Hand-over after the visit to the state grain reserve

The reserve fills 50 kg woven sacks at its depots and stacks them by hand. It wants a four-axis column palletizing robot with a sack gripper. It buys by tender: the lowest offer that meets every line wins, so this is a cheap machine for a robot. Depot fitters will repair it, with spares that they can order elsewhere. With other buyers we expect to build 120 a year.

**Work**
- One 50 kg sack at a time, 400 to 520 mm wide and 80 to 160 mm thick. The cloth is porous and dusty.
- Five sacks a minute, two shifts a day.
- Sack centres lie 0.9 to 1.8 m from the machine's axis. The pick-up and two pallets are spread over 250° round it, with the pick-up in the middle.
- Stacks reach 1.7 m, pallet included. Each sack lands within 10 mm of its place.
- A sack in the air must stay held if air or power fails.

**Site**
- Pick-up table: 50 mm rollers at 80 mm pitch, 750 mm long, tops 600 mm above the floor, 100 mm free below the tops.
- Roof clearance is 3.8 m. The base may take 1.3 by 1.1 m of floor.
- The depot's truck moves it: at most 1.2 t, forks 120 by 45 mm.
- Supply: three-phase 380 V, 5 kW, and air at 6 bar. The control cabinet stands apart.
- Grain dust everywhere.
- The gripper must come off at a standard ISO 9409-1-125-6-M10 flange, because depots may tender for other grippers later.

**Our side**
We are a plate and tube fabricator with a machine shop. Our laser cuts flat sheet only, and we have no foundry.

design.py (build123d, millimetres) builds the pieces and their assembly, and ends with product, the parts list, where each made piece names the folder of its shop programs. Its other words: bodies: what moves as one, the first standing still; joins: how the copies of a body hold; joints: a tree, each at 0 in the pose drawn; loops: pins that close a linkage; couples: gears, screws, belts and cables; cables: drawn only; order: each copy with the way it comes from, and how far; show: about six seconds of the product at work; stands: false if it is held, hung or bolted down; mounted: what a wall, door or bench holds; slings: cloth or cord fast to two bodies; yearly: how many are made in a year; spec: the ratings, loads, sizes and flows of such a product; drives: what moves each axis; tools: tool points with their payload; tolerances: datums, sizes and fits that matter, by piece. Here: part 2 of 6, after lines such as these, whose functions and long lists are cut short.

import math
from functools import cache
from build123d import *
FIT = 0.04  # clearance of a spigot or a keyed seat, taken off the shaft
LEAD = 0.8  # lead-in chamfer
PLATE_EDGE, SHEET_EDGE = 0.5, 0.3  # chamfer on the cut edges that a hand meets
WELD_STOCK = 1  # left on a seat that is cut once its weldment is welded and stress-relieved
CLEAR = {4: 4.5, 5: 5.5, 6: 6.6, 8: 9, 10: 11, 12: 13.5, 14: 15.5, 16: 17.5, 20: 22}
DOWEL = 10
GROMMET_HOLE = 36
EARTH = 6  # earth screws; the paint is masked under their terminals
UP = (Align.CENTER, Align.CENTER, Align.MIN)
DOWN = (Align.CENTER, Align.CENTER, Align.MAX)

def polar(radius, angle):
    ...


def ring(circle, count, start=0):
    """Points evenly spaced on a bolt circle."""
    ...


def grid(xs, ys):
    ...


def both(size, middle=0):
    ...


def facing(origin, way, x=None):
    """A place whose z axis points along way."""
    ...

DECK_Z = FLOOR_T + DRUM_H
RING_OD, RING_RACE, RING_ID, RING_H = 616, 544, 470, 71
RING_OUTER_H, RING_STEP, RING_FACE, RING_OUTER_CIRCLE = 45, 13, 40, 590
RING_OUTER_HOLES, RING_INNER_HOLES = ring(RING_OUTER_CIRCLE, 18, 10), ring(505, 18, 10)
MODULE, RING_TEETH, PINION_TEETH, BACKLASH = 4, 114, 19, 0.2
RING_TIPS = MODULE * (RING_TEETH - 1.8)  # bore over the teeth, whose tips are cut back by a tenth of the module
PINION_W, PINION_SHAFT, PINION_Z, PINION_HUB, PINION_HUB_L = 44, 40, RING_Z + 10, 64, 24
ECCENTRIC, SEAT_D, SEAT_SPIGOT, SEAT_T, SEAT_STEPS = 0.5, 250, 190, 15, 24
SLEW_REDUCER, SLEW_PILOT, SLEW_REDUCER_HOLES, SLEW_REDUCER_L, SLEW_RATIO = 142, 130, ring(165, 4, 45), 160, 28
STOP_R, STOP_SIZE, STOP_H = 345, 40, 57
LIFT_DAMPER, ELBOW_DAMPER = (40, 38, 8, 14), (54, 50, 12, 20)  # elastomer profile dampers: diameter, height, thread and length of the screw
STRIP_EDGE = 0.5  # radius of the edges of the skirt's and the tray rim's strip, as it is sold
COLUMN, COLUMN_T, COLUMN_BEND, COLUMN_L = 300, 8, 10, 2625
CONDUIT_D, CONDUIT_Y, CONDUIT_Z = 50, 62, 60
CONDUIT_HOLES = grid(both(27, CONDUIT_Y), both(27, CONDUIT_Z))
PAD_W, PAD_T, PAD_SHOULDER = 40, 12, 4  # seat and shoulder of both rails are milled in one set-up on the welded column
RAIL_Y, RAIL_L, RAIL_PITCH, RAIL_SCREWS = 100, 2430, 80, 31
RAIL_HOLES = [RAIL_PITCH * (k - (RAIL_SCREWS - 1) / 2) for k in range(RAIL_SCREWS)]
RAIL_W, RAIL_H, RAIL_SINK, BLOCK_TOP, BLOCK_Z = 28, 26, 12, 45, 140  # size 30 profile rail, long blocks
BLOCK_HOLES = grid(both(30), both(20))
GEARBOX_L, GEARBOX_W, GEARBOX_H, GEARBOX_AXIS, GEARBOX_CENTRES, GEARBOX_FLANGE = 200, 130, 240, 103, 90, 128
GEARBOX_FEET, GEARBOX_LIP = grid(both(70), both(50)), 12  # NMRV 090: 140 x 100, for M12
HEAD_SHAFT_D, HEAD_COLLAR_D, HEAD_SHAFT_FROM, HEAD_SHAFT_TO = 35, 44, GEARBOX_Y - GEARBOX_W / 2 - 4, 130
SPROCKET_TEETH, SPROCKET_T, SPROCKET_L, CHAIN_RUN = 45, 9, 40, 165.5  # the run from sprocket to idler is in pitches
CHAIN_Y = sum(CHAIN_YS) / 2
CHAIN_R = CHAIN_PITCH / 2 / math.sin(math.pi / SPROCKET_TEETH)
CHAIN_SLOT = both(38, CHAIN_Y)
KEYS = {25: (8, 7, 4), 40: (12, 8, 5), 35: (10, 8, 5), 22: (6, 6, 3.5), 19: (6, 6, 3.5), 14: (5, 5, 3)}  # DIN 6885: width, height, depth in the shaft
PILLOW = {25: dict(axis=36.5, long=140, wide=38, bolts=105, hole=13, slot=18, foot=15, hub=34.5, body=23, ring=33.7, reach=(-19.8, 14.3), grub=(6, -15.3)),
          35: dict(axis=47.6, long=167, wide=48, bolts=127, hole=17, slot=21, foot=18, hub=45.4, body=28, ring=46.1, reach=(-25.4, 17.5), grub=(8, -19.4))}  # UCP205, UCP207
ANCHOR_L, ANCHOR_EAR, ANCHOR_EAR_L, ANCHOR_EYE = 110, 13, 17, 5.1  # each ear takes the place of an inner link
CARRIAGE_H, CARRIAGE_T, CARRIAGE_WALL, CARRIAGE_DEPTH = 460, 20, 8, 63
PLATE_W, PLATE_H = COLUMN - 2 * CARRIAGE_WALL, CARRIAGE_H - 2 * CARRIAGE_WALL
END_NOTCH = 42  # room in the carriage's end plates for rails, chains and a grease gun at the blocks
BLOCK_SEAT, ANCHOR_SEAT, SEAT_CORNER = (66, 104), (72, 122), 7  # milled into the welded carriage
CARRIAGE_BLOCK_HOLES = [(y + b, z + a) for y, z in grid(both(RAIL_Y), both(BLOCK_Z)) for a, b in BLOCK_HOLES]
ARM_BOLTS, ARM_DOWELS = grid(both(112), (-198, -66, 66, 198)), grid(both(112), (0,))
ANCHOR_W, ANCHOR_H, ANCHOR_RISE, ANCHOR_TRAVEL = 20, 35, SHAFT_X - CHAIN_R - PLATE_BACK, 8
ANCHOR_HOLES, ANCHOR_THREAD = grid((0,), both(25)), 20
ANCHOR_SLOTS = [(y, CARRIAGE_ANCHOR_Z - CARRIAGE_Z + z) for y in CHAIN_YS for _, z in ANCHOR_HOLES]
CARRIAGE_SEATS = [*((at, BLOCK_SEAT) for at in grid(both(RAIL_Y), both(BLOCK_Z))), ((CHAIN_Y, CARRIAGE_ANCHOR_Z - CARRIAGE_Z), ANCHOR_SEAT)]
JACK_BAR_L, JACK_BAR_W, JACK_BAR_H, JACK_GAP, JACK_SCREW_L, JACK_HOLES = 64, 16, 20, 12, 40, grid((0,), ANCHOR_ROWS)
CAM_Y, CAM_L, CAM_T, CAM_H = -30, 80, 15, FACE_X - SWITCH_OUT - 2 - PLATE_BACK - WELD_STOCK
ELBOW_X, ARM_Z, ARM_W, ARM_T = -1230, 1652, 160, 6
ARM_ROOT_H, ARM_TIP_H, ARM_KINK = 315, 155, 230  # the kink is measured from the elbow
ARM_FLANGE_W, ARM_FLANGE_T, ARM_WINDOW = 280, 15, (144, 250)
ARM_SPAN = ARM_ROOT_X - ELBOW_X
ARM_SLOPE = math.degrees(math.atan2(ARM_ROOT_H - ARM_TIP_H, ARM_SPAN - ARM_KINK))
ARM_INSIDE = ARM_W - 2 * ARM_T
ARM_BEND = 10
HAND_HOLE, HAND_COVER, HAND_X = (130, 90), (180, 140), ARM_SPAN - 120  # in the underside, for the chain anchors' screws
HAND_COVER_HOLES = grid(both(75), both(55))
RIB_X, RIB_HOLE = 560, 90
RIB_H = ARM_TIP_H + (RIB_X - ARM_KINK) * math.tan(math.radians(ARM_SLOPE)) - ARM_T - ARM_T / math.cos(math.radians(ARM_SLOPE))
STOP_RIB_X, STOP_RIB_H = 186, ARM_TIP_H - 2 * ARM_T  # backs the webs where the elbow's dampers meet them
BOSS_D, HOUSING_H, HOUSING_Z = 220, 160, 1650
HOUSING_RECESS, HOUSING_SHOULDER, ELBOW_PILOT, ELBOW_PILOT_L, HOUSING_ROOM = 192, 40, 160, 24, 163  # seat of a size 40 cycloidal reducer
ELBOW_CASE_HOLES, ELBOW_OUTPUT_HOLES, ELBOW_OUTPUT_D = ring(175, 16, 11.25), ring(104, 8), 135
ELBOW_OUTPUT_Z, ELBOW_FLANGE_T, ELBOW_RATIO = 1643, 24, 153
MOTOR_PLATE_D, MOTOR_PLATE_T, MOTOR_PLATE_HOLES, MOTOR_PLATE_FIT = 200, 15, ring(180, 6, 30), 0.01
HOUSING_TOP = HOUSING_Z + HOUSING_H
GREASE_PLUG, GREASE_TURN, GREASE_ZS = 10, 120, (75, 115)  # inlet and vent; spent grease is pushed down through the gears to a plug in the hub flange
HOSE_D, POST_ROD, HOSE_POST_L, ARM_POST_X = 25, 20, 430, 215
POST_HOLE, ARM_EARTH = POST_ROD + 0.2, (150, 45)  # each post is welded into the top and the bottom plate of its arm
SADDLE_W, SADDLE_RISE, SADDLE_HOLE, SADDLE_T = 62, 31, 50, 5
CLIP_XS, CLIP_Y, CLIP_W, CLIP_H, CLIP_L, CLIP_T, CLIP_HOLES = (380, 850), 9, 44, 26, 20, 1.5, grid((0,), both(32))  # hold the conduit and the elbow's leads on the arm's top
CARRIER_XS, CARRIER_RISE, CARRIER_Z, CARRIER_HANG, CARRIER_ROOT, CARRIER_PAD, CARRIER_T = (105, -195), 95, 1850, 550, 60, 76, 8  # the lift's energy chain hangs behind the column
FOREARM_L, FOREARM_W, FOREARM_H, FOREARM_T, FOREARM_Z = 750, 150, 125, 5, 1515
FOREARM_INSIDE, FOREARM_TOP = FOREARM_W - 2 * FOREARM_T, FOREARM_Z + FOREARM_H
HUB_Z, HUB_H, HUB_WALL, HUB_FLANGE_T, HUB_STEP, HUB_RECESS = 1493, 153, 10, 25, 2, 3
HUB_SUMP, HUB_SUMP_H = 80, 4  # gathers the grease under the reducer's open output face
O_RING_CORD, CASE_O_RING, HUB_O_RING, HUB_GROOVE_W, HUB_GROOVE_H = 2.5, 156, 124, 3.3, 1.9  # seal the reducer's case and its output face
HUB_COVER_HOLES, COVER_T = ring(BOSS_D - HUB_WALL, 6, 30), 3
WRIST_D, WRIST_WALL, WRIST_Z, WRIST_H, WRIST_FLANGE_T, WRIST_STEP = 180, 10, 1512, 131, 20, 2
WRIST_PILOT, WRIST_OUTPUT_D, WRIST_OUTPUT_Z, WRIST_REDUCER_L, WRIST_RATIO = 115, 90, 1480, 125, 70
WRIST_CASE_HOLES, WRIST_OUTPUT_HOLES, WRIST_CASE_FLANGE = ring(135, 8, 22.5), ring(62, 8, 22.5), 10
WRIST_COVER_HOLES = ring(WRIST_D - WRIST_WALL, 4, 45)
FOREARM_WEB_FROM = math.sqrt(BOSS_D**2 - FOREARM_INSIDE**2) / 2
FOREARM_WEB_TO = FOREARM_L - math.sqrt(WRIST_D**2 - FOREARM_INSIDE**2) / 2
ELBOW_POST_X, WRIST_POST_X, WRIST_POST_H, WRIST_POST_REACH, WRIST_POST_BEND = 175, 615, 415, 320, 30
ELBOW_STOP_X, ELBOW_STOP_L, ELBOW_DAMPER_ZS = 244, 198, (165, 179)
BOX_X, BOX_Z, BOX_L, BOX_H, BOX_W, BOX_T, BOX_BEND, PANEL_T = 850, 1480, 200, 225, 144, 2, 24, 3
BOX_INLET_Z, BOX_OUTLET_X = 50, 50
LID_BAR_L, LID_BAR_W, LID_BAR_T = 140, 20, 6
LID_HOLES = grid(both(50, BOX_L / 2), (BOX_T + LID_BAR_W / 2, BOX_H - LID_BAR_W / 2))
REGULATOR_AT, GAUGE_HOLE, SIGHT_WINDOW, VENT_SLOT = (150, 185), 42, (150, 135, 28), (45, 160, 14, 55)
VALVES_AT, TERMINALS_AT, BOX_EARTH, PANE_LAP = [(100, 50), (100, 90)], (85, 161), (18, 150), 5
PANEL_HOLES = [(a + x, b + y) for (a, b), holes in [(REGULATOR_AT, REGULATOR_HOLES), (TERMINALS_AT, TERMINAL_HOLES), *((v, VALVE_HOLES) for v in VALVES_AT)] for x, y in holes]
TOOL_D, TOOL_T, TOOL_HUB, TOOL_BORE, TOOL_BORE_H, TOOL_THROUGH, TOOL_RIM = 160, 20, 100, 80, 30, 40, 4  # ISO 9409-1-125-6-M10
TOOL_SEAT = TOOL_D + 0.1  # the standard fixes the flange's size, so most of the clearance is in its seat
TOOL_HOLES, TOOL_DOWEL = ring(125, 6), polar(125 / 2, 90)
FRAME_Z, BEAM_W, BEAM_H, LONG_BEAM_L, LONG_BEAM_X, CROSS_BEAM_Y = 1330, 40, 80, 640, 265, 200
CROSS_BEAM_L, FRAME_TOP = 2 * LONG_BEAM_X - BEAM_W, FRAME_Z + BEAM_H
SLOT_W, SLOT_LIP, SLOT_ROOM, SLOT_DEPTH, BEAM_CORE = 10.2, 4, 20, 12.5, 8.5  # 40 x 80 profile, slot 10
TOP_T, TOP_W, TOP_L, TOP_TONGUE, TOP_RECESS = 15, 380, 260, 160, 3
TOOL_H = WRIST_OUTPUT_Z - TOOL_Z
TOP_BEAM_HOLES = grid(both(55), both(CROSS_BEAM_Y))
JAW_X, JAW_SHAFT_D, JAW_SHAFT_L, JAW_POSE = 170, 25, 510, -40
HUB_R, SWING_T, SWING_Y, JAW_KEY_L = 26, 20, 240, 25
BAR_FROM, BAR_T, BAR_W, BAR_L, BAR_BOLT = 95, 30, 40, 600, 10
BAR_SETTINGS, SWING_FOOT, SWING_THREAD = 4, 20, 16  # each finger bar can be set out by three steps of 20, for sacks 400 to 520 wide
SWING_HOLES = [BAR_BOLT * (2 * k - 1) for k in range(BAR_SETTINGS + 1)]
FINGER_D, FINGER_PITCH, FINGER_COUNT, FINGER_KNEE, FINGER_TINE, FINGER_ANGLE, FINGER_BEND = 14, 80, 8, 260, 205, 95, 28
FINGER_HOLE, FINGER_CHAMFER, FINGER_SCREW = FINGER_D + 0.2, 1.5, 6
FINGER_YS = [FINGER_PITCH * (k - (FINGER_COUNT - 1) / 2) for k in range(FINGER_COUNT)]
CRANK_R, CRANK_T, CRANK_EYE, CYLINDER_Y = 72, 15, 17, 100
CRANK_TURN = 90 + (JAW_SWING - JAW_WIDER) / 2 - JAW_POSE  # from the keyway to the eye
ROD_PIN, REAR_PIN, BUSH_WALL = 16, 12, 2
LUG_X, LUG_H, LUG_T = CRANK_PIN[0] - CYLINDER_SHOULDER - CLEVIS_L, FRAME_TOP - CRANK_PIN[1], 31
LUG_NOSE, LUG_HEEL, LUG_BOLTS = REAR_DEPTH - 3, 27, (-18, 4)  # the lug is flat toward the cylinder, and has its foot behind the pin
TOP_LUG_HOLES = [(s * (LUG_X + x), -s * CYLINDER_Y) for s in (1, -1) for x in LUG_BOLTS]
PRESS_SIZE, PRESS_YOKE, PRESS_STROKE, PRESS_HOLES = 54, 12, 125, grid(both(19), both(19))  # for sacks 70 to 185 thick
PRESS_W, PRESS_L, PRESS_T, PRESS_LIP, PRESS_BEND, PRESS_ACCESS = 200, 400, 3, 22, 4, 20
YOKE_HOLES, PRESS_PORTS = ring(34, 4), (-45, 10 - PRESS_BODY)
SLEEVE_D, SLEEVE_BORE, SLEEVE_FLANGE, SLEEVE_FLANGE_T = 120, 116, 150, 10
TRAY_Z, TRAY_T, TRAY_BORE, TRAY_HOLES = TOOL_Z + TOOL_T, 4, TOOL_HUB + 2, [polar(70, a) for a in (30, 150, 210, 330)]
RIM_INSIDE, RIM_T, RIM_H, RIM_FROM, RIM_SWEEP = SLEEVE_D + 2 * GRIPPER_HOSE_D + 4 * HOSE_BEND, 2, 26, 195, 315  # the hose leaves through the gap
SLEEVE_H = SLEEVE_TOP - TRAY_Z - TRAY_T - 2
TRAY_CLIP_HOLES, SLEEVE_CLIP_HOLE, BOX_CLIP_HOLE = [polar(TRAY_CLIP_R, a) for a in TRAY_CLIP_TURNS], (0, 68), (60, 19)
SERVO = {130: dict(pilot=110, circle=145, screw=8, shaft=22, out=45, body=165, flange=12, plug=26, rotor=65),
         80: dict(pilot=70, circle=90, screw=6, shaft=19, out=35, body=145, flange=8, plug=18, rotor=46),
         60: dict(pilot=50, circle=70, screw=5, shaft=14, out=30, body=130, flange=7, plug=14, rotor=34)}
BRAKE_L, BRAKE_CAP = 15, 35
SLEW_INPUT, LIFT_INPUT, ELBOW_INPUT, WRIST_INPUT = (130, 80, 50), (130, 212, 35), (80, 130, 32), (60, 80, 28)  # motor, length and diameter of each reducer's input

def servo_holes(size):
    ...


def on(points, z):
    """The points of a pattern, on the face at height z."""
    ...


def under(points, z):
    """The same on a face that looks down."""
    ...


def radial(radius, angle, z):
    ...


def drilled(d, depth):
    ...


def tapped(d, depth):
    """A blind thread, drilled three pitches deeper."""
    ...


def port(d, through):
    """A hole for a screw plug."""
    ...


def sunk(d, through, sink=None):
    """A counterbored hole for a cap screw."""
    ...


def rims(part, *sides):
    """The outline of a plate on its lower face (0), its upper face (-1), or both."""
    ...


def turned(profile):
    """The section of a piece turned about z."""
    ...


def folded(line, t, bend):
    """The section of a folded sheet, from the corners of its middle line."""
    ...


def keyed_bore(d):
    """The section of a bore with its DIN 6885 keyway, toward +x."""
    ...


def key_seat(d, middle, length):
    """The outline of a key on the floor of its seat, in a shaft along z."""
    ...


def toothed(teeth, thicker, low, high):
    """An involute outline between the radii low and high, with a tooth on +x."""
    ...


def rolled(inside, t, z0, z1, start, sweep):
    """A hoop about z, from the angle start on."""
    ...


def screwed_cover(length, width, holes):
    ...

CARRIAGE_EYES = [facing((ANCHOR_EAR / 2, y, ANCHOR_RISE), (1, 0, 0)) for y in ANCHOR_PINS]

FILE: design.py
@cache
def make_carriage_anchor():  # its ears fit the connecting links of ISO 606 10B-1 chain
    with BuildPart() as anchor:
        with BuildSketch():
            Rectangle(ANCHOR_W, ANCHOR_L - 2 * ANCHOR_EAR_L)
            Rectangle(ANCHOR_EAR, ANCHOR_L)
        extrude(amount=ANCHOR_H)
        with under(ANCHOR_HOLES, 0):
            tapped(10, ANCHOR_THREAD)
        with Locations(*CARRIAGE_EYES):
            drilled(ANCHOR_EYE, ANCHOR_EAR)
    return anchor.part


@cache
def make_jack_bar():
    with BuildPart() as bar:
        Box(JACK_BAR_W, JACK_BAR_L, JACK_BAR_H, align=UP)
        with on(JACK_HOLES, JACK_BAR_H):
            drilled(8, JACK_BAR_H)
    return bar.part


# ======== Carriage and inner arm
def anchor_slots():
    with BuildSketch(mode=Mode.PRIVATE) as slots:
        with Locations(*ANCHOR_SLOTS):
            SlotCenterToCenter(ANCHOR_TRAVEL, CLEAR[10], 90)
    return slots.sketch


@cache
def make_carriage_plate():  # z = 0 lies on the blocks, the arm is bolted to its underside
    with BuildPart() as plate:
        with Locations((0, 0, WELD_STOCK)):
            Box(PLATE_W, PLATE_H, CARRIAGE_T + WELD_STOCK, align=DOWN)
        with BuildSketch():
            for at, size in CARRIAGE_SEATS:
                with Locations(at):
                    RectangleRounded(*size, SEAT_CORNER)
        extrude(amount=WELD_STOCK, mode=Mode.SUBTRACT)
        extrude(anchor_slots(), -CARRIAGE_T, mode=Mode.SUBTRACT)
        with under(CARRIAGE_BLOCK_HOLES, -CARRIAGE_T):
            sunk(8, CARRIAGE_T)
        for points, d in ((ARM_BOLTS, 16), (ARM_DOWELS, DOWEL)):
            with under(points, -CARRIAGE_T):
                drilled(d, CARRIAGE_T + WELD_STOCK)
    return plate.part


@cache
def make_switch_cam():  # keeps a limit switch covered through the whole overrun
    with BuildPart() as cam:
        Box(CAM_H, CAM_L, CAM_T, align=(Align.MIN, Align.CENTER, Align.CENTER))
    return cam.part


@cache
def make_carriage_cheek():
    with BuildPart() as cheek:
        Box(CARRIAGE_DEPTH, PLATE_H, CARRIAGE_WALL, align=(Align.MIN, Align.CENTER, Align.MIN))
        chamfer(cheek.edges().filter_by(Axis.Y).group_by(Axis.Z)[-1], PLATE_EDGE)
    return cheek.part


@cache
def make_carriage_end():
    with BuildPart() as end:
        with BuildSketch():
            Rectangle(CARRIAGE_DEPTH, COLUMN, align=(Align.MIN, Align.CENTER))
            for y, width in ((CHAIN_Y, CHAIN_SLOT[1] - CHAIN_SLOT[0] - 8), *((y, PAD_W + 4) for y in both(RAIL_Y))):
                with Locations((CARRIAGE_DEPTH, y)):
                    RectangleRounded(2 * END_NOTCH, width, 4, mode=Mode.SUBTRACT)
        extrude(amount=CARRIAGE_WALL)
    return end.part


@cache
def make_arm_flange():
    with BuildPart() as flange:
        with BuildSketch():
            RectangleRounded(ARM_FLANGE_W, PLATE_H, 10)
            RectangleRounded(*ARM_WINDOW, 25, mode=Mode.SUBTRACT)
        extrude(amount=ARM_FLANGE_T)
        chamfer(rims(flange, 0), PLATE_EDGE)
        for points, d in ((ARM_BOLTS, CLEAR[16]), (ARM_DOWELS, DOWEL)):
            with on(points, ARM_FLANGE_T):
                Hole(d / 2)
    return flange.part


ARM_WEB_TIP = math.sqrt(BOSS_D**2 - ARM_INSIDE**2) / 2
ARM_WEB_EDGES = [[(ARM_WEB_TIP, 0), (ARM_SPAN, 0)], [(ARM_SPAN, ARM_ROOT_H), (ARM_KINK, ARM_TIP_H), (ARM_WEB_TIP, ARM_TIP_H)]]  # the lower and the upper edge, which are broken by SHEET_EDGE; both ends are welded


@cache
def make_arm_web():  # x from the elbow's axis
    with BuildPart() as web:
        with BuildSketch():
            Polygon(*ARM_WEB_EDGES[0], *ARM_WEB_EDGES[1], align=None)
        extrude(amount=ARM_T)
    return web.part


HAND_SCREWS = [(HAND_X + x, y) for x, y in HAND_COVER_HOLES]


@cache
def make_arm_bottom():
    with BuildPart() as bottom:
        with BuildSketch():
            Rectangle(ARM_SPAN, ARM_INSIDE, align=(Align.MIN, Align.CENTER))
            Circle(BOSS_D / 2, mode=Mode.SUBTRACT)
            with Locations((ARM_POST_X, 0)):
                Circle(POST_HOLE / 2, mode=Mode.SUBTRACT)
            with Locations((HAND_X, 0)):
                SlotOverall(*HAND_HOLE, mode=Mode.SUBTRACT)
        extrude(amount=ARM_T)
        with on(HAND_SCREWS, ARM_T):
            Hole(6 / 2)
    return bottom.part


@cache
def make_hand_hole_cover():
    return screwed_cover(*HAND_COVER, HAND_COVER_HOLES)


ARM_TOP_KINK = ARM_KINK + ARM_T / 2 * math.tan(math.radians(ARM_SLOPE / 2))
ARM_TOP_RUN = ARM_SPAN - ARM_TOP_KINK - ARM_T / 2 * math.sin(math.radians(ARM_SLOPE))
ARM_TOP_LINE = [(0, ARM_T / 2), (ARM_TOP_KINK, ARM_T / 2), (ARM_TOP_KINK + ARM_TOP_RUN, ARM_T / 2 + ARM_TOP_RUN * math.tan(math.radians(ARM_SLOPE)))]


def on_arm_top(x, y):
    return facing((x, ARM_T, ARM_INSIDE / 2 - y), (0, 1, 0))


def on_arm_slope(x, y):
    rise = (x - ARM_KINK) * math.tan(math.radians(ARM_SLOPE))
    return facing((x, ARM_T + rise, ARM_INSIDE / 2 - y), (*polar(1, 90 + ARM_SLOPE), 0), (*polar(1, ARM_SLOPE), 0))


CLIP_THREADS = [on_arm_slope(x, CLIP_Y) * Pos(*at) for x in CLIP_XS for at in CLIP_HOLES]


@cache
def make_arm_top():
    with BuildPart() as top:
        extrude(folded(ARM_TOP_LINE, ARM_T, ARM_BEND), ARM_INSIDE, dir=(0, 0, 1))
        for at, d in (((0, 0), BOSS_D), ((ARM_POST_X, 0), POST_HOLE), (ARM_EARTH, EARTH)):
            with Locations(on_arm_top(*at)):
                drilled(d, ARM_T)
        with Locations(*CLIP_THREADS):
            drilled(5, ARM_T)
    return top.part


def arm_rib(height):
    with BuildPart(mode=Mode.PRIVATE) as rib:
        with BuildSketch():
            Rectangle(ARM_INSIDE, height)
            Circle(RIB_HOLE / 2, mode=Mode.SUBTRACT)
        extrude(amount=ARM_T)
    return rib.part


@cache
def make_arm_rib():
    return arm_rib(RIB_H)


@cache
def make_stop_rib():
    return arm_rib(STOP_RIB_H)


HOUSING_OUTSIDE = [(BOSS_D, 0, 1.5), (BOSS_D, HOUSING_H, 1.5)]
HOUSING_INSIDE = [(HOUSING_RECESS, 0, LEAD), (HOUSING_RECESS, HOUSING_SHOULDER), (ELBOW_PILOT, HOUSING_SHOULDER, 1.5), (ELBOW_PILOT, HOUSING_SHOULDER + ELBOW_PILOT_L),
                  (HOUSING_ROOM, HOUSING_SHOULDER + ELBOW_PILOT_L), (HOUSING_ROOM, HOUSING_H - MOTOR_PLATE_T), (MOTOR_PLATE_D, HOUSING_H - MOTOR_PLATE_T), (MOTOR_PLATE_D, HOUSING_H, LEAD)]
GREASE_PORTS, HOUSING_WALL = [radial(BOSS_D / 2, GREASE_TURN, z) for z in GREASE_ZS], (BOSS_D - HOUSING_ROOM) / 2


@cache
def make_elbow_housing():
    with BuildPart() as housing:
        revolve(turned(HOUSING_OUTSIDE + HOUSING_INSIDE[::-1]))
        with under(ELBOW_CASE_HOLES, HOUSING_SHOULDER):
            tapped(8, 18)
        with on(MOTOR_PLATE_HOLES, HOUSING_H - MOTOR_PLATE_T):
            tapped(8, 16)
        with Locations(*GREASE_PORTS):
            port(GREASE_PLUG, HOUSING_WALL + 1)
    return housing.part


MOTOR_PLATE_OUTSIDE = [(MOTOR_PLATE_D - MOTOR_PLATE_FIT, 0, LEAD), (MOTOR_PLATE_D - MOTOR_PLATE_FIT, MOTOR_PLATE_T, 0.5)]
MOTOR_PLATE_INSIDE = [(SERVO[80]["pilot"], 0, 0.5), (SERVO[80]["pilot"], MOTOR_PLATE_T, 0.5)]


@cache
def make_motor_plate():
    with BuildPart() as plate:
        revolve(turned(MOTOR_PLATE_OUTSIDE + MOTOR_PLATE_INSIDE[::-1]))
        with on(MOTOR_PLATE_HOLES, MOTOR_PLATE_T):
            sunk(8, MOTOR_PLATE_T)
        with on(servo_holes(80), MOTOR_PLATE_T):
            Hole(6 / 2)
    return plate.part


@cache
def make_hose_post():
    with BuildPart() as post:
        Cylinder(POST_ROD / 2, HOSE_POST_L, align=UP)
    return post.part


@cache
def make_hose_saddle():
    with BuildPart() as saddle:
        with BuildSketch():
            Rectangle(SADDLE_W, SADDLE_RISE, align=(Align.CENTER, Align.MIN))
            with Locations((0, SADDLE_RISE)):
                Circle(SADDLE_W / 2)
                Circle(SADDLE_HOLE / 2, mode=Mode.SUBTRACT)
        extrude(amount=SADDLE_T)
    return saddle.part


CARRIER_HOLES = [(y - CONDUIT_Y, CARRIER_RISE + z - CONDUIT_Z) for y, z in CONDUIT_HOLES]


@cache
def make_carrier_saddle():  # carries one end of the lift's energy chain
    with BuildPart() as saddle:
        with BuildSketch():
            Rectangle(CARRIER_ROOT, CARRIER_RISE, align=(Align.CENTER, Align.MIN))
            with Locations((0, CARRIER_RISE)):
                RectangleRounded(CARRIER_PAD, CARRIER_PAD, 8)
                Circle(CONDUIT_D / 2 + 1, mode=Mode.SUBTRACT)
        extrude(amount=CARRIER_T)
        with on(CARRIER_HOLES, CARRIER_T):
            Hole(6 / 2)
    return saddle.part


# ======== Forearm
HUB_FLANGE_D = BOSS_D - 2 * HUB_WALL + 2 * HUB_STEP
HUB_OUTSIDE = [(BOSS_D, 0, 0.5), (BOSS_D, HUB_H, 1.5)]
HUB_INSIDE = [(BOSS_D - 2 * HUB_WALL, 0), (BOSS_D - 2 * HUB_WALL, HUB_H - HUB_FLANGE_T), (HUB_FLANGE_D, HUB_H - HUB_FLANGE_T), (HUB_FLANGE_D, HUB_H, LEAD)]


@cache
def make_hub_tube():
    with BuildPart() as tube:
        revolve(turned(HUB_OUTSIDE + HUB_INSIDE[::-1]))
        with under(HUB_COVER_HOLES, 0):
            tapped(5, 10)
    return tube.part


HUB_FLANGE_OUTSIDE = [(HUB_FLANGE_D - 0.2, 0, 0.5), (HUB_FLANGE_D - 0.2, HUB_FLANGE_T, 2)]
HUB_SEAT, HUB_GROOVE = HUB_FLANGE_T - HUB_RECESS, HUB_O_RING + 2 * (O_RING_CORD - HUB_GROOVE_W)  # height of the reducer's seat, inner diameter of the groove
HUB_FLANGE_INSIDE = [(0, HUB_SEAT - HUB_SUMP_H), (HUB_SUMP, HUB_SEAT - HUB_SUMP_H), (HUB_SUMP, HUB_SEAT), (ELBOW_OUTPUT_D, HUB_SEAT), (ELBOW_OUTPUT_D, HUB_FLANGE_T, 0.5)]


@cache
def make_hub_flange():  # closes the elbow's grease room from below; its screws are set with liquid sealant under their heads
    with BuildPart() as flange:
        revolve(turned([(0, 0), *HUB_FLANGE_OUTSIDE, *HUB_FLANGE_INSIDE[::-1]]))
        add(rolled(HUB_GROOVE, HUB_GROOVE_W, HUB_SEAT - HUB_GROOVE_H, HUB_SEAT, 0, 360), mode=Mode.SUBTRACT)
        with on(ELBOW_OUTPUT_HOLES, HUB_FLANGE_T):
            Hole(CLEAR[12] / 2)
        with under([(0, 0)], 0):
            port(GREASE_PLUG, HUB_SEAT)
    return flange.part


@cache
def make_hub_cover():
    with BuildPart() as cover:
        Cylinder(BOSS_D / 2, COVER_T, align=UP)
        with on(HUB_COVER_HOLES, COVER_T):
            Hole(CLEAR[5] / 2)
    return cover.part


@cache
def make_forearm_web():
    with BuildPart() as web:
        with Locations((FOREARM_WEB_FROM, 0)):
            Box(FOREARM_WEB_TO - FOREARM_WEB_FROM, FOREARM_H, FOREARM_T, align=(Align.MIN, Align.CENTER, Align.MIN))
        chamfer(web.edges().filter_by(Axis.X).group_by(Axis.Z)[-1], PLATE_EDGE)
    return web.part


@cache
def make_forearm_flat():
    with BuildPart() as flat:
        with BuildSketch():
            Rectangle(FOREARM_L, FOREARM_INSIDE, align=(Align.MIN, Align.CENTER))
            Circle(BOSS_D / 2, mode=Mode.SUBTRACT)
            with Locations((FOREARM_L, 0)):
                Circle(WRIST_D / 2, mode=Mode.SUBTRACT)
            with Locations((ELBOW_POST_X, 0), (WRIST_POST_X, 0)):
                Circle(POST_HOLE / 2, mode=Mode.SUBTRACT)
            with Locations((ELBOW_STOP_X, 0)):
                Rectangle(STOP_SIZE + 0.2, STOP_SIZE + 0.2, 45, mode=Mode.SUBTRACT)
            with Locations((FOREARM_L / 2, 0)):
                Circle(FOREARM_T / 2, mode=Mode.SUBTRACT)  # vents the hollow while it is welded
        extrude(amount=FOREARM_T)
    return flat.part


ELBOW_DAMPER_SEATS = [radial(STOP_SIZE / 2, angle, z) for angle, z in zip((90, 180), ELBOW_DAMPER_ZS)]


@cache
def make_elbow_stop():  # its two threads pass each other at different heights
    with BuildPart() as stop:
        Box(STOP_SIZE, STOP_SIZE, ELBOW_STOP_L, align=UP)
        with Locations(*ELBOW_DAMPER_SEATS):
            drilled(ELBOW_DAMPER[2], STOP_SIZE)
    return stop.part


WRIST_FLANGE_D = WRIST_D - 2 * WRIST_WALL + 2 * WRIST_STEP
WRIST_OUTSIDE = [(WRIST_D, 0, 1.5), (WRIST_D, WRIST_H, 0.5)]
WRIST_INSIDE = [(WRIST_FLANGE_D, 0, LEAD), (WRIST_FLANGE_D, WRIST_FLANGE_T), (WRIST_D - 2 * WRIST_WALL, WRIST_FLANGE_T), (WRIST_D - 2 * WRIST_WALL, WRIST_H)]


@cache
def make_wrist_tube():
    with BuildPart() as tube:
        revolve(turned(WRIST_OUTSIDE + WRIST_INSIDE[::-1]))
        with on(WRIST_COVER_HOLES, WRIST_H):
            tapped(5, 10)
    return tube.part


WRIST_FLANGE_OUTSIDE = [(WRIST_FLANGE_D - 0.2, 0, 2), (WRIST_FLANGE_D - 0.2, WRIST_FLANGE_T, 0.5)]
WRIST_FLANGE_INSIDE = [(WRIST_PILOT, 0, LEAD), (WRIST_PILOT, WRIST_FLANGE_T, 0.5)]


@cache
def make_wrist_flange():
    with BuildPart() as flange:
        revolve(turned(WRIST_FLANGE_OUTSIDE + WRIST_FLANGE_INSIDE[::-1]))
        with on(WRIST_CASE_HOLES, WRIST_FLANGE_T):
            Hole(6 / 2)
    return flange.part


@cache
def make_wrist_cover():
    with BuildPart() as cover:
        with BuildSketch():
            Circle(WRIST_D / 2)
            RectangleRounded(63, 63, 4, mode=Mode.SUBTRACT)
            with Locations((-30, 0)):
                RectangleRounded(54, 20, 3, mode=Mode.SUBTRACT)  # passes the motor's plugs
        extrude(amount=COVER_T)
        with on(WRIST_COVER_HOLES, COVER_T):
            Hole(CLEAR[5] / 2)
    return cover.part


def bent_rod(d, corners, bend):
    with BuildPart(mode=Mode.PRIVATE) as rod:
        with BuildLine() as path:
            FilletPolyline(*corners, radius=bend)
        with BuildSketch(Plane(corners[0], z_dir=Vector(corners[1]) - Vector(corners[0]))):
            Circle(d / 2)
        sweep(path=path.line)
    return rod.part


@cache
def make_wrist_post():
    with BuildPart() as post:
        add(bent_rod(POST_ROD, [(0, 0, 0), (0, 0, WRIST_POST_H), (WRIST_POST_REACH, 0, WRIST_POST_H)], WRIST_POST_BEND))
    return post.part


@cache
def make_box_bracket():
    with BuildPart() as bracket:
        with BuildSketch():
            Rectangle(BOX_X - FOREARM_L, BOX_W - 24, align=(Align.MIN, Align.CENTER))
            Circle(WRIST_D / 2, mode=Mode.SUBTRACT)
        extrude(amount=FOREARM_T)
    return bracket.part


BOX_LINE = [(BOX_T / 2, BOX_H), (BOX_T / 2, BOX_T / 2), (BOX_L - BOX_T / 2, BOX_T / 2), (BOX_L - BOX_T / 2, BOX_H)]


@cache
def make_box_shell():
    with BuildPart() as shell:
        extrude(folded(BOX_LINE, BOX_T, BOX_BEND), BOX_W, dir=(0, 0, 1))
        with Locations(facing((BOX_L, BOX_INLET_Z + GROMMET_HOLE / 2, BOX_W / 2), (1, 0, 0))):
            drilled(GROMMET_HOLE, BOX_T)
    return shell.part


def box_side():
    with BuildSketch(mode=Mode.PRIVATE) as side:
        Rectangle(BOX_L, BOX_H + BOX_T, align=Align.MIN)
        fillet(side.vertices().group_by(Axis.Y)[0], BOX_BEND + BOX_T)
    return side.sketch


@cache
def make_box_panel():
    with BuildPart() as panel:
        with BuildSketch():
            add(box_side())
            with Locations(REGULATOR_AT):
                Circle(GAUGE_HOLE / 2, mode=Mode.SUBTRACT)
            with Locations(SIGHT_WINDOW[:2]):
                RectangleRounded(SIGHT_WINDOW[2], SIGHT_WINDOW[2], 3, mode=Mode.SUBTRACT)  # shows the pressure switch's display
            with Locations(VENT_SLOT[:2]):
                RectangleRounded(*VENT_SLOT[2:], 3, mode=Mode.SUBTRACT)  # lets the valves' exhaust out
        extrude(amount=PANEL_T)
        for points, d in ((PANEL_HOLES, CLEAR[4]), ([BOX_CLIP_HOLE], CLEAR[5]), ([BOX_EARTH], CLEAR[EARTH])):
            with on(points, PANEL_T):
                Hole(d / 2)
    return panel.part


@cache
def make_box_roof():
    with BuildPart() as roof:
        Box(BOX_L, BOX_W, BOX_T, align=(Align.MIN, Align.CENTER, Align.MIN))
        with Locations((BOX_OUTLET_X, 0)):
            Hole(GROMMET_HOLE / 2)
    return roof.part


@cache
def make_box_lid():
    with BuildPart() as lid:
        extrude(box_side(), PANEL_T)
        with on(LID_HOLES, PANEL_T):
            Hole(CLEAR[5] / 2)
    return lid.part


@cache
def make_lid_bar():
    with BuildPart() as bar:
        Box(LID_BAR_L, LID_BAR_W, LID_BAR_T, align=DOWN)
        with on([(x - BOX_L / 2, 0) for x, y in LID_HOLES[::2]], 0):
            Hole(5 / 2)
    return bar.part


# ======== Gripper
TOOL_OUTSIDE = [(TOOL_D - FIT, 0, LEAD), (TOOL_D - FIT, TOOL_T, LEAD), (TOOL_HUB, TOOL_T), (TOOL_HUB, TOOL_H + TOOL_RIM, 0.5)]
TOOL_INSIDE = [(TOOL_BORE, 0, LEAD), (TOOL_BORE, TOOL_BORE_H), (TOOL_THROUGH, TOOL_BORE_H), (TOOL_THROUGH, TOOL_H), (WRIST_OUTPUT_D, TOOL_H), (WRIST_OUTPUT_D, TOOL_H + TOOL_RIM, 0.5)]


@cache
def make_tool_flange():  # its lower face is ISO 9409-1-125-6-M10
    with BuildPart() as flange:
        revolve(turned(TOOL_OUTSIDE + TOOL_INSIDE[::-1]))
        for points, d in ((TOOL_HOLES, 10), ([TOOL_DOWEL], DOWEL)):
            with on(points, TOOL_T):
                drilled(d, TOOL_T)
        with on(WRIST_OUTPUT_HOLES, TOOL_H):
            drilled(CLEAR[8], TOOL_H - TOOL_BORE_H)
        with on(TRAY_HOLES, TOOL_T):
            tapped(4, 10)
    return flange.part


SLEEVE_OUTSIDE = [(SLEEVE_D, -SLEEVE_H, 0.5), (SLEEVE_D, -SLEEVE_FLANGE_T), (SLEEVE_FLANGE, -SLEEVE_FLANGE_T, LEAD), (SLEEVE_FLANGE, 0, 0.5)]
SLEEVE_INSIDE = [(SLEEVE_BORE, -SLEEVE_H, 0.5), (SLEEVE_BORE, 0, LEAD)]


@cache
def make_hose_sleeve():  # hangs on the wrist reducer's screws, and keeps the hose off the turning flange
    with BuildPart() as sleeve:
        revolve(turned(SLEEVE_OUTSIDE + SLEEVE_INSIDE[::-1]))
        for points, d in ((WRIST_CASE_HOLES, CLEAR[6]), ([SLEEVE_CLIP_HOLE], 5)):
            with on(points, 0):
                drilled(d, SLEEVE_FLANGE_T)
    return sleeve.part


@cache
def make_hose_tray():
    with BuildPart() as tray:
        Cylinder(RIM_INSIDE / 2 + RIM_T, TRAY_T, align=UP)
        chamfer(rims(tray, 0, -1), SHEET_EDGE)
        Hole(TRAY_BORE / 2)
        with on(TRAY_HOLES, TRAY_T):
            CounterSinkHole(CLEAR[4] / 2, FLAT_HEADS[4][0] / 2, counter_sink_angle=90)  # the hose slides over these screws
        with on(TRAY_CLIP_HOLES, TRAY_T):
            Hole(CLEAR[5] / 2)
    return tray.part


@cache
def make_tray_rim():
    with BuildPart() as rim:
        add(rolled(RIM_INSIDE, RIM_T, 0, RIM_H, RIM_FROM, RIM_SWEEP))
        fillet(rim.edges().filter_by(GeomType.CIRCLE), STRIP_EDGE)
    return rim.part


def dowel_slot():
    """The pilot centres the gripper, so the dowel only clocks it, in a radial slot."""
    with BuildSketch(mode=Mode.PRIVATE) as slot:
        with Locations(TOOL_DOWEL):
            SlotOverall(DOWEL + 3, DOWEL + FIT, 90)
    return slot.sketch


@cache
def make_top_plate():
    with BuildPart() as plate:
        with BuildSketch() as outline:
            Rectangle(TOP_W, TOP_L)
            Rectangle(TOP_TONGUE, 2 * CROSS_BEAM_Y + BEAM_W)
            fillet(outline.vertices(), 15)
        extrude(amount=TOP_T)
        chamfer(rims(plate, 0, -1), PLATE_EDGE)
        with Locations((0, 0, TOP_T)):
            drilled(TOOL_SEAT, TOP_RECESS)
            Cone(TOOL_SEAT / 2 - 0.1, TOOL_SEAT / 2 + 0.5, 0.6, align=DOWN, mode=Mode.SUBTRACT)
        for points, d in ((TOOL_HOLES + TOP_BEAM_HOLES, CLEAR[10]), (TOP_LUG_HOLES, CLEAR[8])):
            with on(points, TOP_T):
                drilled(d, TOP_T)
        extrude(dowel_slot(), TOP_T, mode=Mode.SUBTRACT)
        with on(PRESS_HOLES, TOP_T - TOP_RECESS):
            sunk(6, TOP_T)
    return plate.part


BEAM_CORES = grid((0,), both(BEAM_W / 2))

def beam_section():
    """A 40 x 80 aluminium profile with six slots."""
    slot = [(SLOT_W / 2, 1), (SLOT_W / 2, -SLOT_LIP), (SLOT_ROOM / 2, -SLOT_LIP), (SLOT_ROOM / 2, -7), (SLOT_ROOM / 2 + 7 - SLOT_DEPTH, -SLOT_DEPTH)]
    mouths = [((0, BEAM_H / 2), 0), ((0, -BEAM_H / 2), 180), *(((x, y), -90 if x > 0 else 90) for x, y in grid(both(BEAM_W / 2), both(BEAM_W / 2)))]
    with BuildSketch(mode=Mode.PRIVATE) as section:
        RectangleRounded(BEAM_W, BEAM_H, 3)
        with Locations(*[Location(at, turn) for at, turn in mouths]):
            Polygon(*slot[::-1], *[(-x, y) for x, y in slot], align=None, mode=Mode.SUBTRACT)
        Polygon((17, -7), (17, 7), (10, 7), (4, 13), (-4, 13), (-10, 7), (-17, 7), (-17, -7), (-10, -7), (-4, -13), (4, -13), (10, -7), align=None, mode=Mode.SUBTRACT)
        with Locations(*BEAM_CORES):
            Circle(BEAM_CORE / 2, mode=Mode.SUBTRACT)
    return section.sketch


LONG_BEAM_HOLES = grid(both(BEAM_W / 2), both(CROSS_BEAM_Y))
BEAM_THREAD = 25


@cache
def make_long_beam():
    with BuildPart() as beam:
        extrude(beam_section(), LONG_BEAM_L / 2, both=True)
        with Locations(*[facing((BEAM_W / 2, y, z), (1, 0, 0)) for y, z in LONG_BEAM_HOLES]):
            drilled(CLEAR[10], BEAM_W)
    return beam.part


@cache
def make_cross_beam():
    with BuildPart() as beam:
        extrude(beam_section(), CROSS_BEAM_L / 2, both=True)
        for end in (on(BEAM_CORES, CROSS_BEAM_L / 2), under(BEAM_CORES, -CROSS_BEAM_L / 2)):
            with Locations(*end.locations):
                drilled(10, BEAM_THREAD)
    return beam.part


@cache
def make_cylinder_lug():
    lean = 30  # of its back, from the nose to the heel
    with BuildPart() as lug:
        with BuildSketch():
            Circle(LUG_NOSE)
            Polygon((LUG_NOSE, 0), (LUG_NOSE, LUG_H), (-LUG_HEEL, LUG_H), (-LUG_HEEL, (LUG_HEEL * math.cos(math.radians(lean)) - LUG_NOSE) / math.sin(math.radians(lean))), polar(LUG_NOSE, 180 + lean), align=None)
        extrude(amount=LUG_T / 2, both=True)
        Hole(REAR_PIN / 2 + BUSH_WALL)
        with Locations(*[facing((x, LUG_H, 0), (0, 1, 0)) for x in LUG_BOLTS]):
            tapped(8, 18)
    return lug.part


JAW_SHAFT_PROFILE = [(JAW_SHAFT_D - FIT, -JAW_SHAFT_L / 2, LEAD), (JAW_SHAFT_D - FIT, JAW_SHAFT_L / 2, LEAD)]
JAW_KEYS = (-SWING_Y, CYLINDER_Y, SWING_Y)


@cache
def make_jaw_shaft():
    with BuildPart() as shaft:
        revolve(turned([(0, -JAW_SHAFT_L / 2), *JAW_SHAFT_PROFILE, (0, JAW_SHAFT_L / 2)]))
        for middle in JAW_KEYS:
            extrude(key_seat(JAW_SHAFT_D, middle, JAW_KEY_L), JAW_SHAFT_D / 2, mode=Mode.SUBTRACT)
    return shaft.part


@cache
def make_crank():
    lean = math.degrees(math.acos((HUB_R - CRANK_EYE) / CRANK_R))
    eye = Vector(polar(CRANK_R, CRANK_TURN))
    with BuildPart() as crank:
        with BuildSketch():
            Circle(HUB_R)
            with Locations(eye):
                Circle(CRANK_EYE)
            Polygon(polar(HUB_R, CRANK_TURN - lean), eye + Vector(polar(CRANK_EYE, CRANK_TURN - lean)), eye + Vector(polar(CRANK_EYE, CRANK_TURN + lean)), polar(HUB_R, CRANK_TURN + lean), align=None)
            add(keyed_bore(JAW_SHAFT_D), mode=Mode.SUBTRACT)
        extrude(amount=CRANK_T / 2, both=True)
        with Locations(eye):
            Hole(ROD_PIN / 2 + BUSH_WALL)
        with Locations(facing((0, -HUB_R, 0), (0, -1, 0))):
            drilled(8, HUB_R)
    return crank.part


@cache
def make_swing_arm():
    top = SWING_HOLES[-1] + 8
    with BuildPart() as arm:
        with BuildSketch():
            Circle(HUB_R)
            Polygon((0, -HUB_R), (BAR_FROM, -BAR_W / 2), (BAR_FROM, top), (BAR_FROM - SWING_FOOT, top), (BAR_FROM / 2, HUB_R), (0, HUB_R), align=None)
            add(keyed_bore(JAW_SHAFT_D), mode=Mode.SUBTRACT)
        extrude(amount=SWING_T / 2, both=True)
        with Locations(facing((0, -HUB_R, 0), (0, -1, 0))):
            drilled(8, HUB_R)
        with Locations(*[facing((BAR_FROM, y, 0), (1, 0, 0)) for y in SWING_HOLES]):
            tapped(8, SWING_THREAD)
    return arm.part


BAR_BOLTS = grid(both(BAR_BOLT), both(SWING_Y))


@cache
def make_finger_bar():
    with BuildPart() as bar:
        Box(BAR_T, BAR_W, BAR_L)
        with Locations(*[facing((BAR_T / 2, 0, z), (1, 0, 0)) for z in FINGER_YS]):
            drilled(FINGER_HOLE, BAR_T)
        with Locations(*[facing((BAR_T / 2, y, z), (1, 0, 0)) for y, z in BAR_BOLTS]):
            sunk(8, BAR_T)
        with Locations(*[facing((0, -BAR_W / 2, z), (0, -1, 0)) for z in FINGER_YS]):
            drilled(CLEAR[FINGER_SCREW], BAR_W / 2)
    return bar.part


@cache
def make_finger():
    knee = Vector(FINGER_KNEE - BAR_FROM, 0, 0)
    with BuildPart() as finger:
        add(bent_rod(FINGER_D, [(0, 0, 0), tuple(knee), tuple(knee + Vector(polar(FINGER_TINE, -FINGER_ANGLE)))], FINGER_BEND))
        chamfer([face.outer_wire().edge() for face in finger.faces().filter_by(GeomType.PLANE)], FINGER_CHAMFER)
        with Locations(facing((BAR_T / 2, -FINGER_D, 0), (0, -1, 0))):
            drilled(FINGER_SCREW, 2 * FINGER_D)  # its screw draws it against the side of its hole
    return finger.part


PRESS_LINE = [(s * (PRESS_W - PRESS_T) / 2, y) for s, y in ((-1, PRESS_LIP), (-1, PRESS_T / 2), (1, PRESS_T / 2), (1, PRESS_LIP))]


@cache
def make_press_plate():
    with BuildPart() as plate:
        extrude(folded(PRESS_LINE, PRESS_T, PRESS_BEND), PRESS_L / 2, dir=(0, 0, 1), both=True)
        chamfer(plate.edges().filter_by(Axis.Z).group_by(Axis.Y)[-1], SHEET_EDGE)
        for points, d in ((YOKE_HOLES, CLEAR[6]), (TOOL_HOLES, PRESS_ACCESS)):  # the large holes let a key reach the tool flange's screws
            with Locations(*[facing((x, PRESS_T, z), (0, 1, 0)) for x, z in points]):
                drilled(d, PRESS_T)
    return plate.part


# ======== Bought drives
def clipped_square(size):
    with BuildSketch(mode=Mode.PRIVATE) as square:
        Rectangle(size, size)
        Circle(size * 0.65, mode=Mode.INTERSECT)
    return square.sketch


def servo_plugs(size, body=None):
    """Heights of the power plug and the encoder plug, which stand on the +x side."""
    s = SERVO[size]
    return [s["plug"] * k - (body or s["body"]) for k in (2.3, 0.8)]


@cache
def make_servo_case(size, body=None, brake=False):  # the flange's face on z = 0, the shaft toward +z
    s = SERVO[size]
    body = body or s["body"]
    with BuildPart() as case:
        extrude(clipped_square(size), -body - brake * BRAKE_L)
        with on(ring(s["circle"] + size * 0.2, 4, 45), -s["flange"]):
            Box(size * 0.3, size * 0.3, body + BRAKE_L, align=DOWN, mode=Mode.SUBTRACT)  # flutes for the screws
        with Locations((0, 0, -body * 0.45)):
            with PolarLocations(size / 2, 4):
                with GridLocations(1, size * 0.16, 1, 3):
                    Box(size * 0.04, size * 0.06, body * 0.6, mode=Mode.SUBTRACT)  # cooling grooves
        Cylinder((s["pilot"] - FIT) / 2, 3, align=UP)
        if brake:
            with Locations((0, 0, -body - BRAKE_L)):
                Cylinder(size * 0.28, BRAKE_CAP, align=DOWN)
        with Locations(*[facing((size / 2 - 4, 0, z), (1, 0, 0)) for z in servo_plugs(size, body)]):
            Cylinder(s["plug"] / 2, s["plug"] * 1.5 + 4, align=UP)
        with on(servo_holes(size), 0):
            drilled(CLEAR[s["screw"]], s["flange"])
        revolve(turned([(0, 3), *rotor_profile(size, body, 0.3), (0, -body * 0.9 - 0.3)]), mode=Mode.SUBTRACT)
    return case.part


def rotor_profile(size, body, play=0.0):
    s = SERVO[size]
    shaft, drum = s["shaft"] + 2 * play, s["rotor"] + 2 * play
    return [(shaft, 3), (shaft, -body * 0.15 + play), (drum, -body * 0.15 + play), (drum, -body * 0.7 - play), (shaft, -body * 0.7 - play), (shaft, -body * 0.9 - play)]


@cache
def make_servo_rotor(size, body=None):  # with its key
    s = SERVO[size]
    body = body or s["body"]
    with BuildPart() as rotor:
        revolve(turned([(0, s["out"]), (s["shaft"], s["out"], 0.5), *rotor_profile(size, body)[1:], (0, -body * 0.9)]))
        extrude(key_seat(s["shaft"], s["out"] * 0.6, s["out"] * 0.6), KEYS[s["shaft"]][1])
    return rotor.part


def motor_socket(size, face):
    """The keyed bore that takes the shaft of a servo whose flange lies at height face and looks down."""
    return Solid.extrude(keyed_bore(SERVO[size]["shaft"]).face().moved(Pos(0, 0, face)), (0, 0, -SERVO[size]["out"] - 1))


def input_shaft(size, length, d, play=0.0):
    """A reducer's input below the motor's flange on z = 0; its bearing is drawn as a collar."""
    d, end, collar = d + 2 * play, -length - play, (6 - length - play, 14 - length + play)
    return Solid.revolve(turned([(0, play - 8), (d, play - 8), (d, collar[1]), (d + 8, collar[1]), (d + 8, collar[0]), (d, collar[0]), (d, end), (0, end)]), 360, Axis.Z)


@cache
def make_reducer_input(size, length, d):
    with BuildPart() as hub:
        add(input_shaft(size, length, d))
        add(motor_socket(size, 0), mode=Mode.SUBTRACT)
    return hub.part


@cache
def make_slew_ring_outer():
    with BuildPart() as outer:
        revolve(turned([(RING_RACE + 2, 0), (RING_OD, 0, LEAD), (RING_OD, RING_OUTER_H, LEAD), (RING_RACE + 2, RING_OUTER_H), (RING_RACE + 2, 38.2), (RING_RACE + 20.4, 29), (RING_RACE + 2, 19.8)]))
        with on(RING_OUTER_HOLES, RING_OUTER_H):
            drilled(CLEAR[12], RING_OUTER_H)
    return outer.part


@cache
def make_slew_ring_inner():  # the ball race is drawn as a vee
    with BuildPart() as inner:
        top, tip = RING_STEP + RING_FACE, RING_TIPS
        revolve(turned([(tip - 4, RING_STEP), (RING_RACE, RING_STEP), (RING_RACE, 19), (RING_RACE + 20, 29), (RING_RACE, 39), (RING_RACE, RING_H, LEAD), (RING_ID, RING_H), (RING_ID, top), (tip - 4, top)]))
        extrude(toothed(RING_TEETH, BACKLASH, tip / 2, MODULE * (RING_TEETH / 2 + 1.25)), RING_H, dir=(0, 0, 1), mode=Mode.SUBTRACT)
        with on(RING_INNER_HOLES, RING_H):
            drilled(12, 30)
    return inner.part


SLEW_SHOULDER = PINION_Z - PINION_HUB_L - (DECK_Z - SEAT_T)
SLEW_PINION_END = SLEW_SHOULDER + PINION_HUB_L + PINION_W
SLEW_SHAFT_END = SLEW_PINION_END - 1


@cache
def make_slew_reducer_case():  # the mounting face on z = 0
    nose, floor, end, motor = SLEW_SHOULDER - 4, 55 - SLEW_REDUCER_L, -SLEW_REDUCER_L, SERVO[130]["pilot"]
    with BuildPart() as case:
        revolve(turned([(0, nose), (SLEW_PILOT - FIT, nose, LEAD), (SLEW_PILOT - FIT, 0), (SLEW_REDUCER - 4, 0), (SLEW_REDUCER - 4, end), (0, end)]))
        extrude(clipped_square(SLEW_REDUCER), -22)
        extrude(clipped_square(SLEW_REDUCER).moved(Pos(0, 0, end)), 22)
        revolve(turned([(0, nose), (55.2, nose), (55.2, -20), (112, -20), (112, floor), (50.4, floor), (50.4, end + 7), (motor, end + 7), (motor, end), (0, end)]), mode=Mode.SUBTRACT)
        with on(SLEW_REDUCER_HOLES, 0):
            drilled(10, 20)
        with under(servo_holes(130), end):
            drilled(8, 18)
    return case.part


@cache
def make_slew_reducer_output():
    with BuildPart() as output:
        floor = 55.1 - SLEW_REDUCER_L
        revolve(turned([(0, SLEW_SHAFT_END), (PINION_SHAFT - FIT, SLEW_SHAFT_END, LEAD), (PINION_SHAFT - FIT, SLEW_SHOULDER), (55, SLEW_SHOULDER), (55, -20.1), (111, -20.1), (111, floor), (0, floor)]))
        extrude(key_seat(PINION_SHAFT, (SLEW_SHOULDER + SLEW_SHAFT_END) / 2, 63), KEYS[PINION_SHAFT][1])
        with Locations((0, 0, SLEW_SHAFT_END)):
            drilled(10, 22)
        with under([(0, 0)], -SLEW_REDUCER_L):
            add(input_shaft(*SLEW_INPUT, 0.1), mode=Mode.SUBTRACT)
    return output.part


WORM_Z = GEARBOX_AXIS + GEARBOX_CENTRES
GEARBOX_INPUT = facing((GEARBOX_FLANGE, 0, WORM_Z), (1, 0, 0), (0, 0, -1))
GEARBOX_OUTPUT = facing((0, 0, GEARBOX_AXIS), (0, 1, 0), (1, 0, 0))


@cache
def make_gearbox_case():  # its foot on z = 0, the output along y, the worm along x
    with BuildPart() as case:
        with BuildSketch(Plane.XZ):
            RectangleRounded(GEARBOX_L, GEARBOX_H, 6, align=(Align.CENTER, Align.MIN))
        extrude(amount=GEARBOX_W / 2, both=True)
        with Locations(*[(0, y, GEARBOX_H / 2) for y in both(GEARBOX_W / 2)]):
            Box(GEARBOX_L - 16, 54, GEARBOX_H - 2 * GEARBOX_LIP, mode=Mode.SUBTRACT)
        with Locations(GEARBOX_OUTPUT):
            Cylinder(72, GEARBOX_W)
            with Locations(*[Rot(0, 0, a) for a in both(48)]):
                Box(7, 2 * 124, GEARBOX_W - 54)  # corner ribs
            Cylinder(76, 52, mode=Mode.SUBTRACT)
            Cylinder(27.6, GEARBOX_W, mode=Mode.SUBTRACT)
            for side in (Rot(0, 0, 0), Rot(180, 0, 0)):
                with Locations(side * Pos(0, 0, GEARBOX_W / 2)):
                    drilled(88, 5)
                    with on(ring(118, 8, 22.5), 0):
                        drilled(10, 14)
        with Locations(GEARBOX_INPUT):
            Cylinder(44, GEARBOX_FLANGE + GEARBOX_L / 2 - 4, align=DOWN)
            Cylinder(55, GEARBOX_FLANGE - GEARBOX_L / 2, align=DOWN)
            add(Solid.extrude(clipped_square(130).face(), (0, 0, -18)))
            drilled(SERVO[130]["pilot"], 7)
            drilled(LIFT_INPUT[2] + 0.2, 9)
            add(input_shaft(*LIFT_INPUT, 0.1), mode=Mode.SUBTRACT)
            with on(servo_holes(130), 0):
                drilled(8, 18)
        with Locations(GEARBOX_OUTPUT):
            Cylinder(76, 52, mode=Mode.SUBTRACT)
        for z in (GEARBOX_LIP, GEARBOX_H):
            with on(GEARBOX_FEET, z):
                drilled(13, GEARBOX_LIP)
    return case.part


@cache
def make_gearbox_wheel():
    half = GEARBOX_W / 2 + 5
    with BuildPart() as wheel:
        revolve(turned([(0, -half), (55, -half, LEAD), (55, -25.9), (144, -25.9), (144, 25.9), (55, 25.9), (55, half, LEAD), (0, half)]))
        extrude(keyed_bore(HEAD_SHAFT_D), half, both=True, mode=Mode.SUBTRACT)
    return wheel.part


ELBOW_SHOULDER = HOUSING_Z + HOUSING_SHOULDER - ELBOW_OUTPUT_Z
O_RING_Z = ELBOW_SHOULDER + 9


@cache
def make_elbow_reducer_case():  # the output face on z = 0
    low, pilot = ELBOW_SHOULDER - ELBOW_FLANGE_T, ELBOW_PILOT - FIT
    with BuildPart() as case:
        revolve(turned([(135.2, 9), (pilot, 9, LEAD), (pilot, low), (190, low), (190, ELBOW_SHOULDER), (pilot, ELBOW_SHOULDER), (pilot, O_RING_Z - 1.7), (CASE_O_RING, O_RING_Z - 1.7), (CASE_O_RING, O_RING_Z + 1.7),
                        (pilot, O_RING_Z + 1.7), (pilot, 65, LEAD), (135.2, 65), (135.2, 45.1), (148, 45.1), (148, 24.9), (135.2, 24.9)]))
        with on(ELBOW_CASE_HOLES, ELBOW_SHOULDER):
            drilled(CLEAR[8], ELBOW_FLANGE_T)
    return case.part


@cache
def make_elbow_reducer_output():
    d = ELBOW_OUTPUT_D - FIT
    with BuildPart() as output:
        revolve(turned([(0, 0), (d, 0, 0.5), (d, 25), (147.6, 25), (147.6, 45), (d, 45), (d, 65), (0, 65)]))
        with Locations((0, 0, HOUSING_TOP - ELBOW_OUTPUT_Z)):
            add(input_shaft(*ELBOW_INPUT, 0.1), mode=Mode.SUBTRACT)
        with under(ELBOW_OUTPUT_HOLES, 0):
            drilled(12, 22)
        with under(ring(62, 3), 0):
            drilled(14, 65)  # the grease's way through discs and crank bearings
    return output.part


WRIST_SHOULDER = WRIST_Z - WRIST_OUTPUT_Z


@cache
def make_wrist_reducer_case():  # the output face on z = 0
    low, pilot = WRIST_SHOULDER - WRIST_CASE_FLANGE, WRIST_PILOT - FIT
    with BuildPart() as case:
        revolve(turned([(90.2, 6), (pilot, 6, LEAD), (pilot, low), (150, low), (150, WRIST_SHOULDER), (pilot, WRIST_SHOULDER), (pilot, 95, 2), (90, 95), (90, WRIST_REDUCER_L), (SERVO[60]["pilot"], WRIST_REDUCER_L),
                        (SERVO[60]["pilot"], WRIST_REDUCER_L - 6), (28.4, WRIST_REDUCER_L - 6), (28.4, 70.1), (90.2, 70.1), (90.2, 32.1), (102.4, 26), (90.2, 19.9)]))
        with on(WRIST_CASE_HOLES, WRIST_SHOULDER):
            drilled(CLEAR[6], WRIST_CASE_FLANGE)
        with on(servo_holes(60), WRIST_REDUCER_L):
            drilled(5, 12)
    return case.part


@cache
def make_wrist_reducer_output():  # the crossed roller race is drawn as a vee
    d = WRIST_OUTPUT_D - FIT
    with BuildPart() as output:
        revolve(turned([(0, 0), (d, 0, 0.5), (d, 20), (102, 26), (d, 32), (d, 70), (0, 70)]))
        with Locations((0, 0, WRIST_REDUCER_L)):
            add(input_shaft(*WRIST_INPUT, 0.1), mode=Mode.SUBTRACT)
        with under(WRIST_OUTPUT_HOLES, 0):
            drilled(8, 20)
    return output.part


# ======== Bought guides, bearings and chains
def rail_section(play):
    w, n = RAIL_W / 2 + play, 20.5 / 2 + play
    side = [(w, -play), (w, 11.7), (n, 15), (n, 17.7), (w, 20.8), (w, 24.7 + play), (w - 1.3, RAIL_H + play)]
    return Face(Wire.make_polygon([(0, y, z) for y, z in side + [(-y, z) for y, z in side[::-1]]]))


@cache
def make_rail():
    with BuildPart() as rail:
        extrude(rail_section(0), RAIL_L / 2, both=True)
        with on(grid(RAIL_HOLES, (0,)), RAIL_H):
            CounterBoreHole(CLEAR[8] / 2, 7, RAIL_SINK, RAIL_H)
    return rail.part


@cache
def make_rail_block():
    with BuildPart() as block:
        with Locations((0, 0, 6)):
            Box(93, 60, BLOCK_TOP - 6, align=UP)
            Box(120, 58, BLOCK_TOP - 8, align=UP)  # end caps with seals
        extrude(rail_section(0.1), 60, both=True, mode=Mode.SUBTRACT)
        with on(BLOCK_HOLES, BLOCK_TOP):
            drilled(8, 10)
    return block.part


@cache
def make_pillow_block(bore):  # the foot on z = 0, the shaft along y
    p = PILLOW[bore]
    with BuildPart() as housing:
        with BuildSketch():
            RectangleRounded(p["long"], p["wide"], 0.3 * p["wide"])
            with Locations(*grid(both(p["bolts"] / 2), (0,))):
                SlotOverall(p["slot"], p["hole"], mode=Mode.SUBTRACT)
        extrude(amount=p["foot"])
        with BuildSketch(Plane.XZ):
            with Locations((0, p["axis"])):
                Circle(p["hub"])
            Polygon((-1.1 * p["hub"], 1), (1.1 * p["hub"], 1), (p["hub"], p["axis"]), (-p["hub"], p["axis"]), align=None)
        extrude(amount=p["body"] / 2, both=True)
        with Locations(Pos(0, 0, p["axis"]) * Rot(0, 40, 0)):
            Cylinder(3, p["hub"] + 7, align=UP)  # grease nipple
        with Locations(facing((0, 0, p["axis"]), (0, 1, 0))):
            Cylinder(p["ring"] / 2 + 0.05, p["wide"], mode=Mode.SUBTRACT)
            Cylinder(p["ring"] / 2 + 4.1, 8.2, mode=Mode.SUBTRACT)
            with Locations(*[(0, 0, z) for z in both(p["body"] / 2)]):
                Cylinder(p["hub"] * 0.72, 9, mode=Mode.SUBTRACT)  # the seals lie deep
    return housing.part


def grub_place(bore, radius):
    return facing((radius, 0, PILLOW[bore]["grub"][1]), (1, 0, 0))


@cache
def make_pillow_ring(bore):  # the balls are drawn as a rib, and one of its two grub screws
    p = PILLOW[bore]
    (a, b), d = p["reach"], p["ring"]
    with BuildPart() as inner:
        revolve(turned([(bore, a, 0.5), (d, a, 0.5), (d, -4), (d + 8, -4), (d + 8, 4), (d, 4), (d, b, 0.5), (bore, b, 0.5)]))
        with Locations(grub_place(bore, d / 2)):
            drilled(p["grub"][0], d / 2)
    return inner.part


def sprocket_disc(phase):
    """Teeth for 10B chain, with a gap at the angle phase."""
    step, edges = 360 / SPROCKET_TEETH, []
    for k in range(SPROCKET_TEETH):
        turn = Rot(0, 0, phase + k * step)
        tip, seat = polar(CHAIN_R + 4, step / 2 - 0.5), (CHAIN_R - 2.6, 4.6)
        edges += [turn * Edge.make_three_point_arc((seat[0], -seat[1]), (CHAIN_R - 5.2, 0), seat), turn * Edge.make_line(seat, tip),
                  turn * Edge.make_line((seat[0], -seat[1]), (tip[0], -tip[1])), turn * Edge.make_line(tip, polar(CHAIN_R + 4, step / 2 + 0.5))]
    return Face(Wire(edges))


@cache
def make_sprocket():
    with BuildPart() as sprocket:
        extrude(sprocket_disc(0), SPROCKET_T / 2, both=True)
        with Locations((0, 0, -SPROCKET_T / 2)):
            Cylinder(40, SPROCKET_L, align=UP)
        extrude(keyed_bore(HEAD_SHAFT_D), SPROCKET_L, both=True, mode=Mode.SUBTRACT)
        with Locations(facing((-40, 0, SPROCKET_L / 2), (-1, 0, 0))):
            drilled(8, 40)
    return sprocket.part
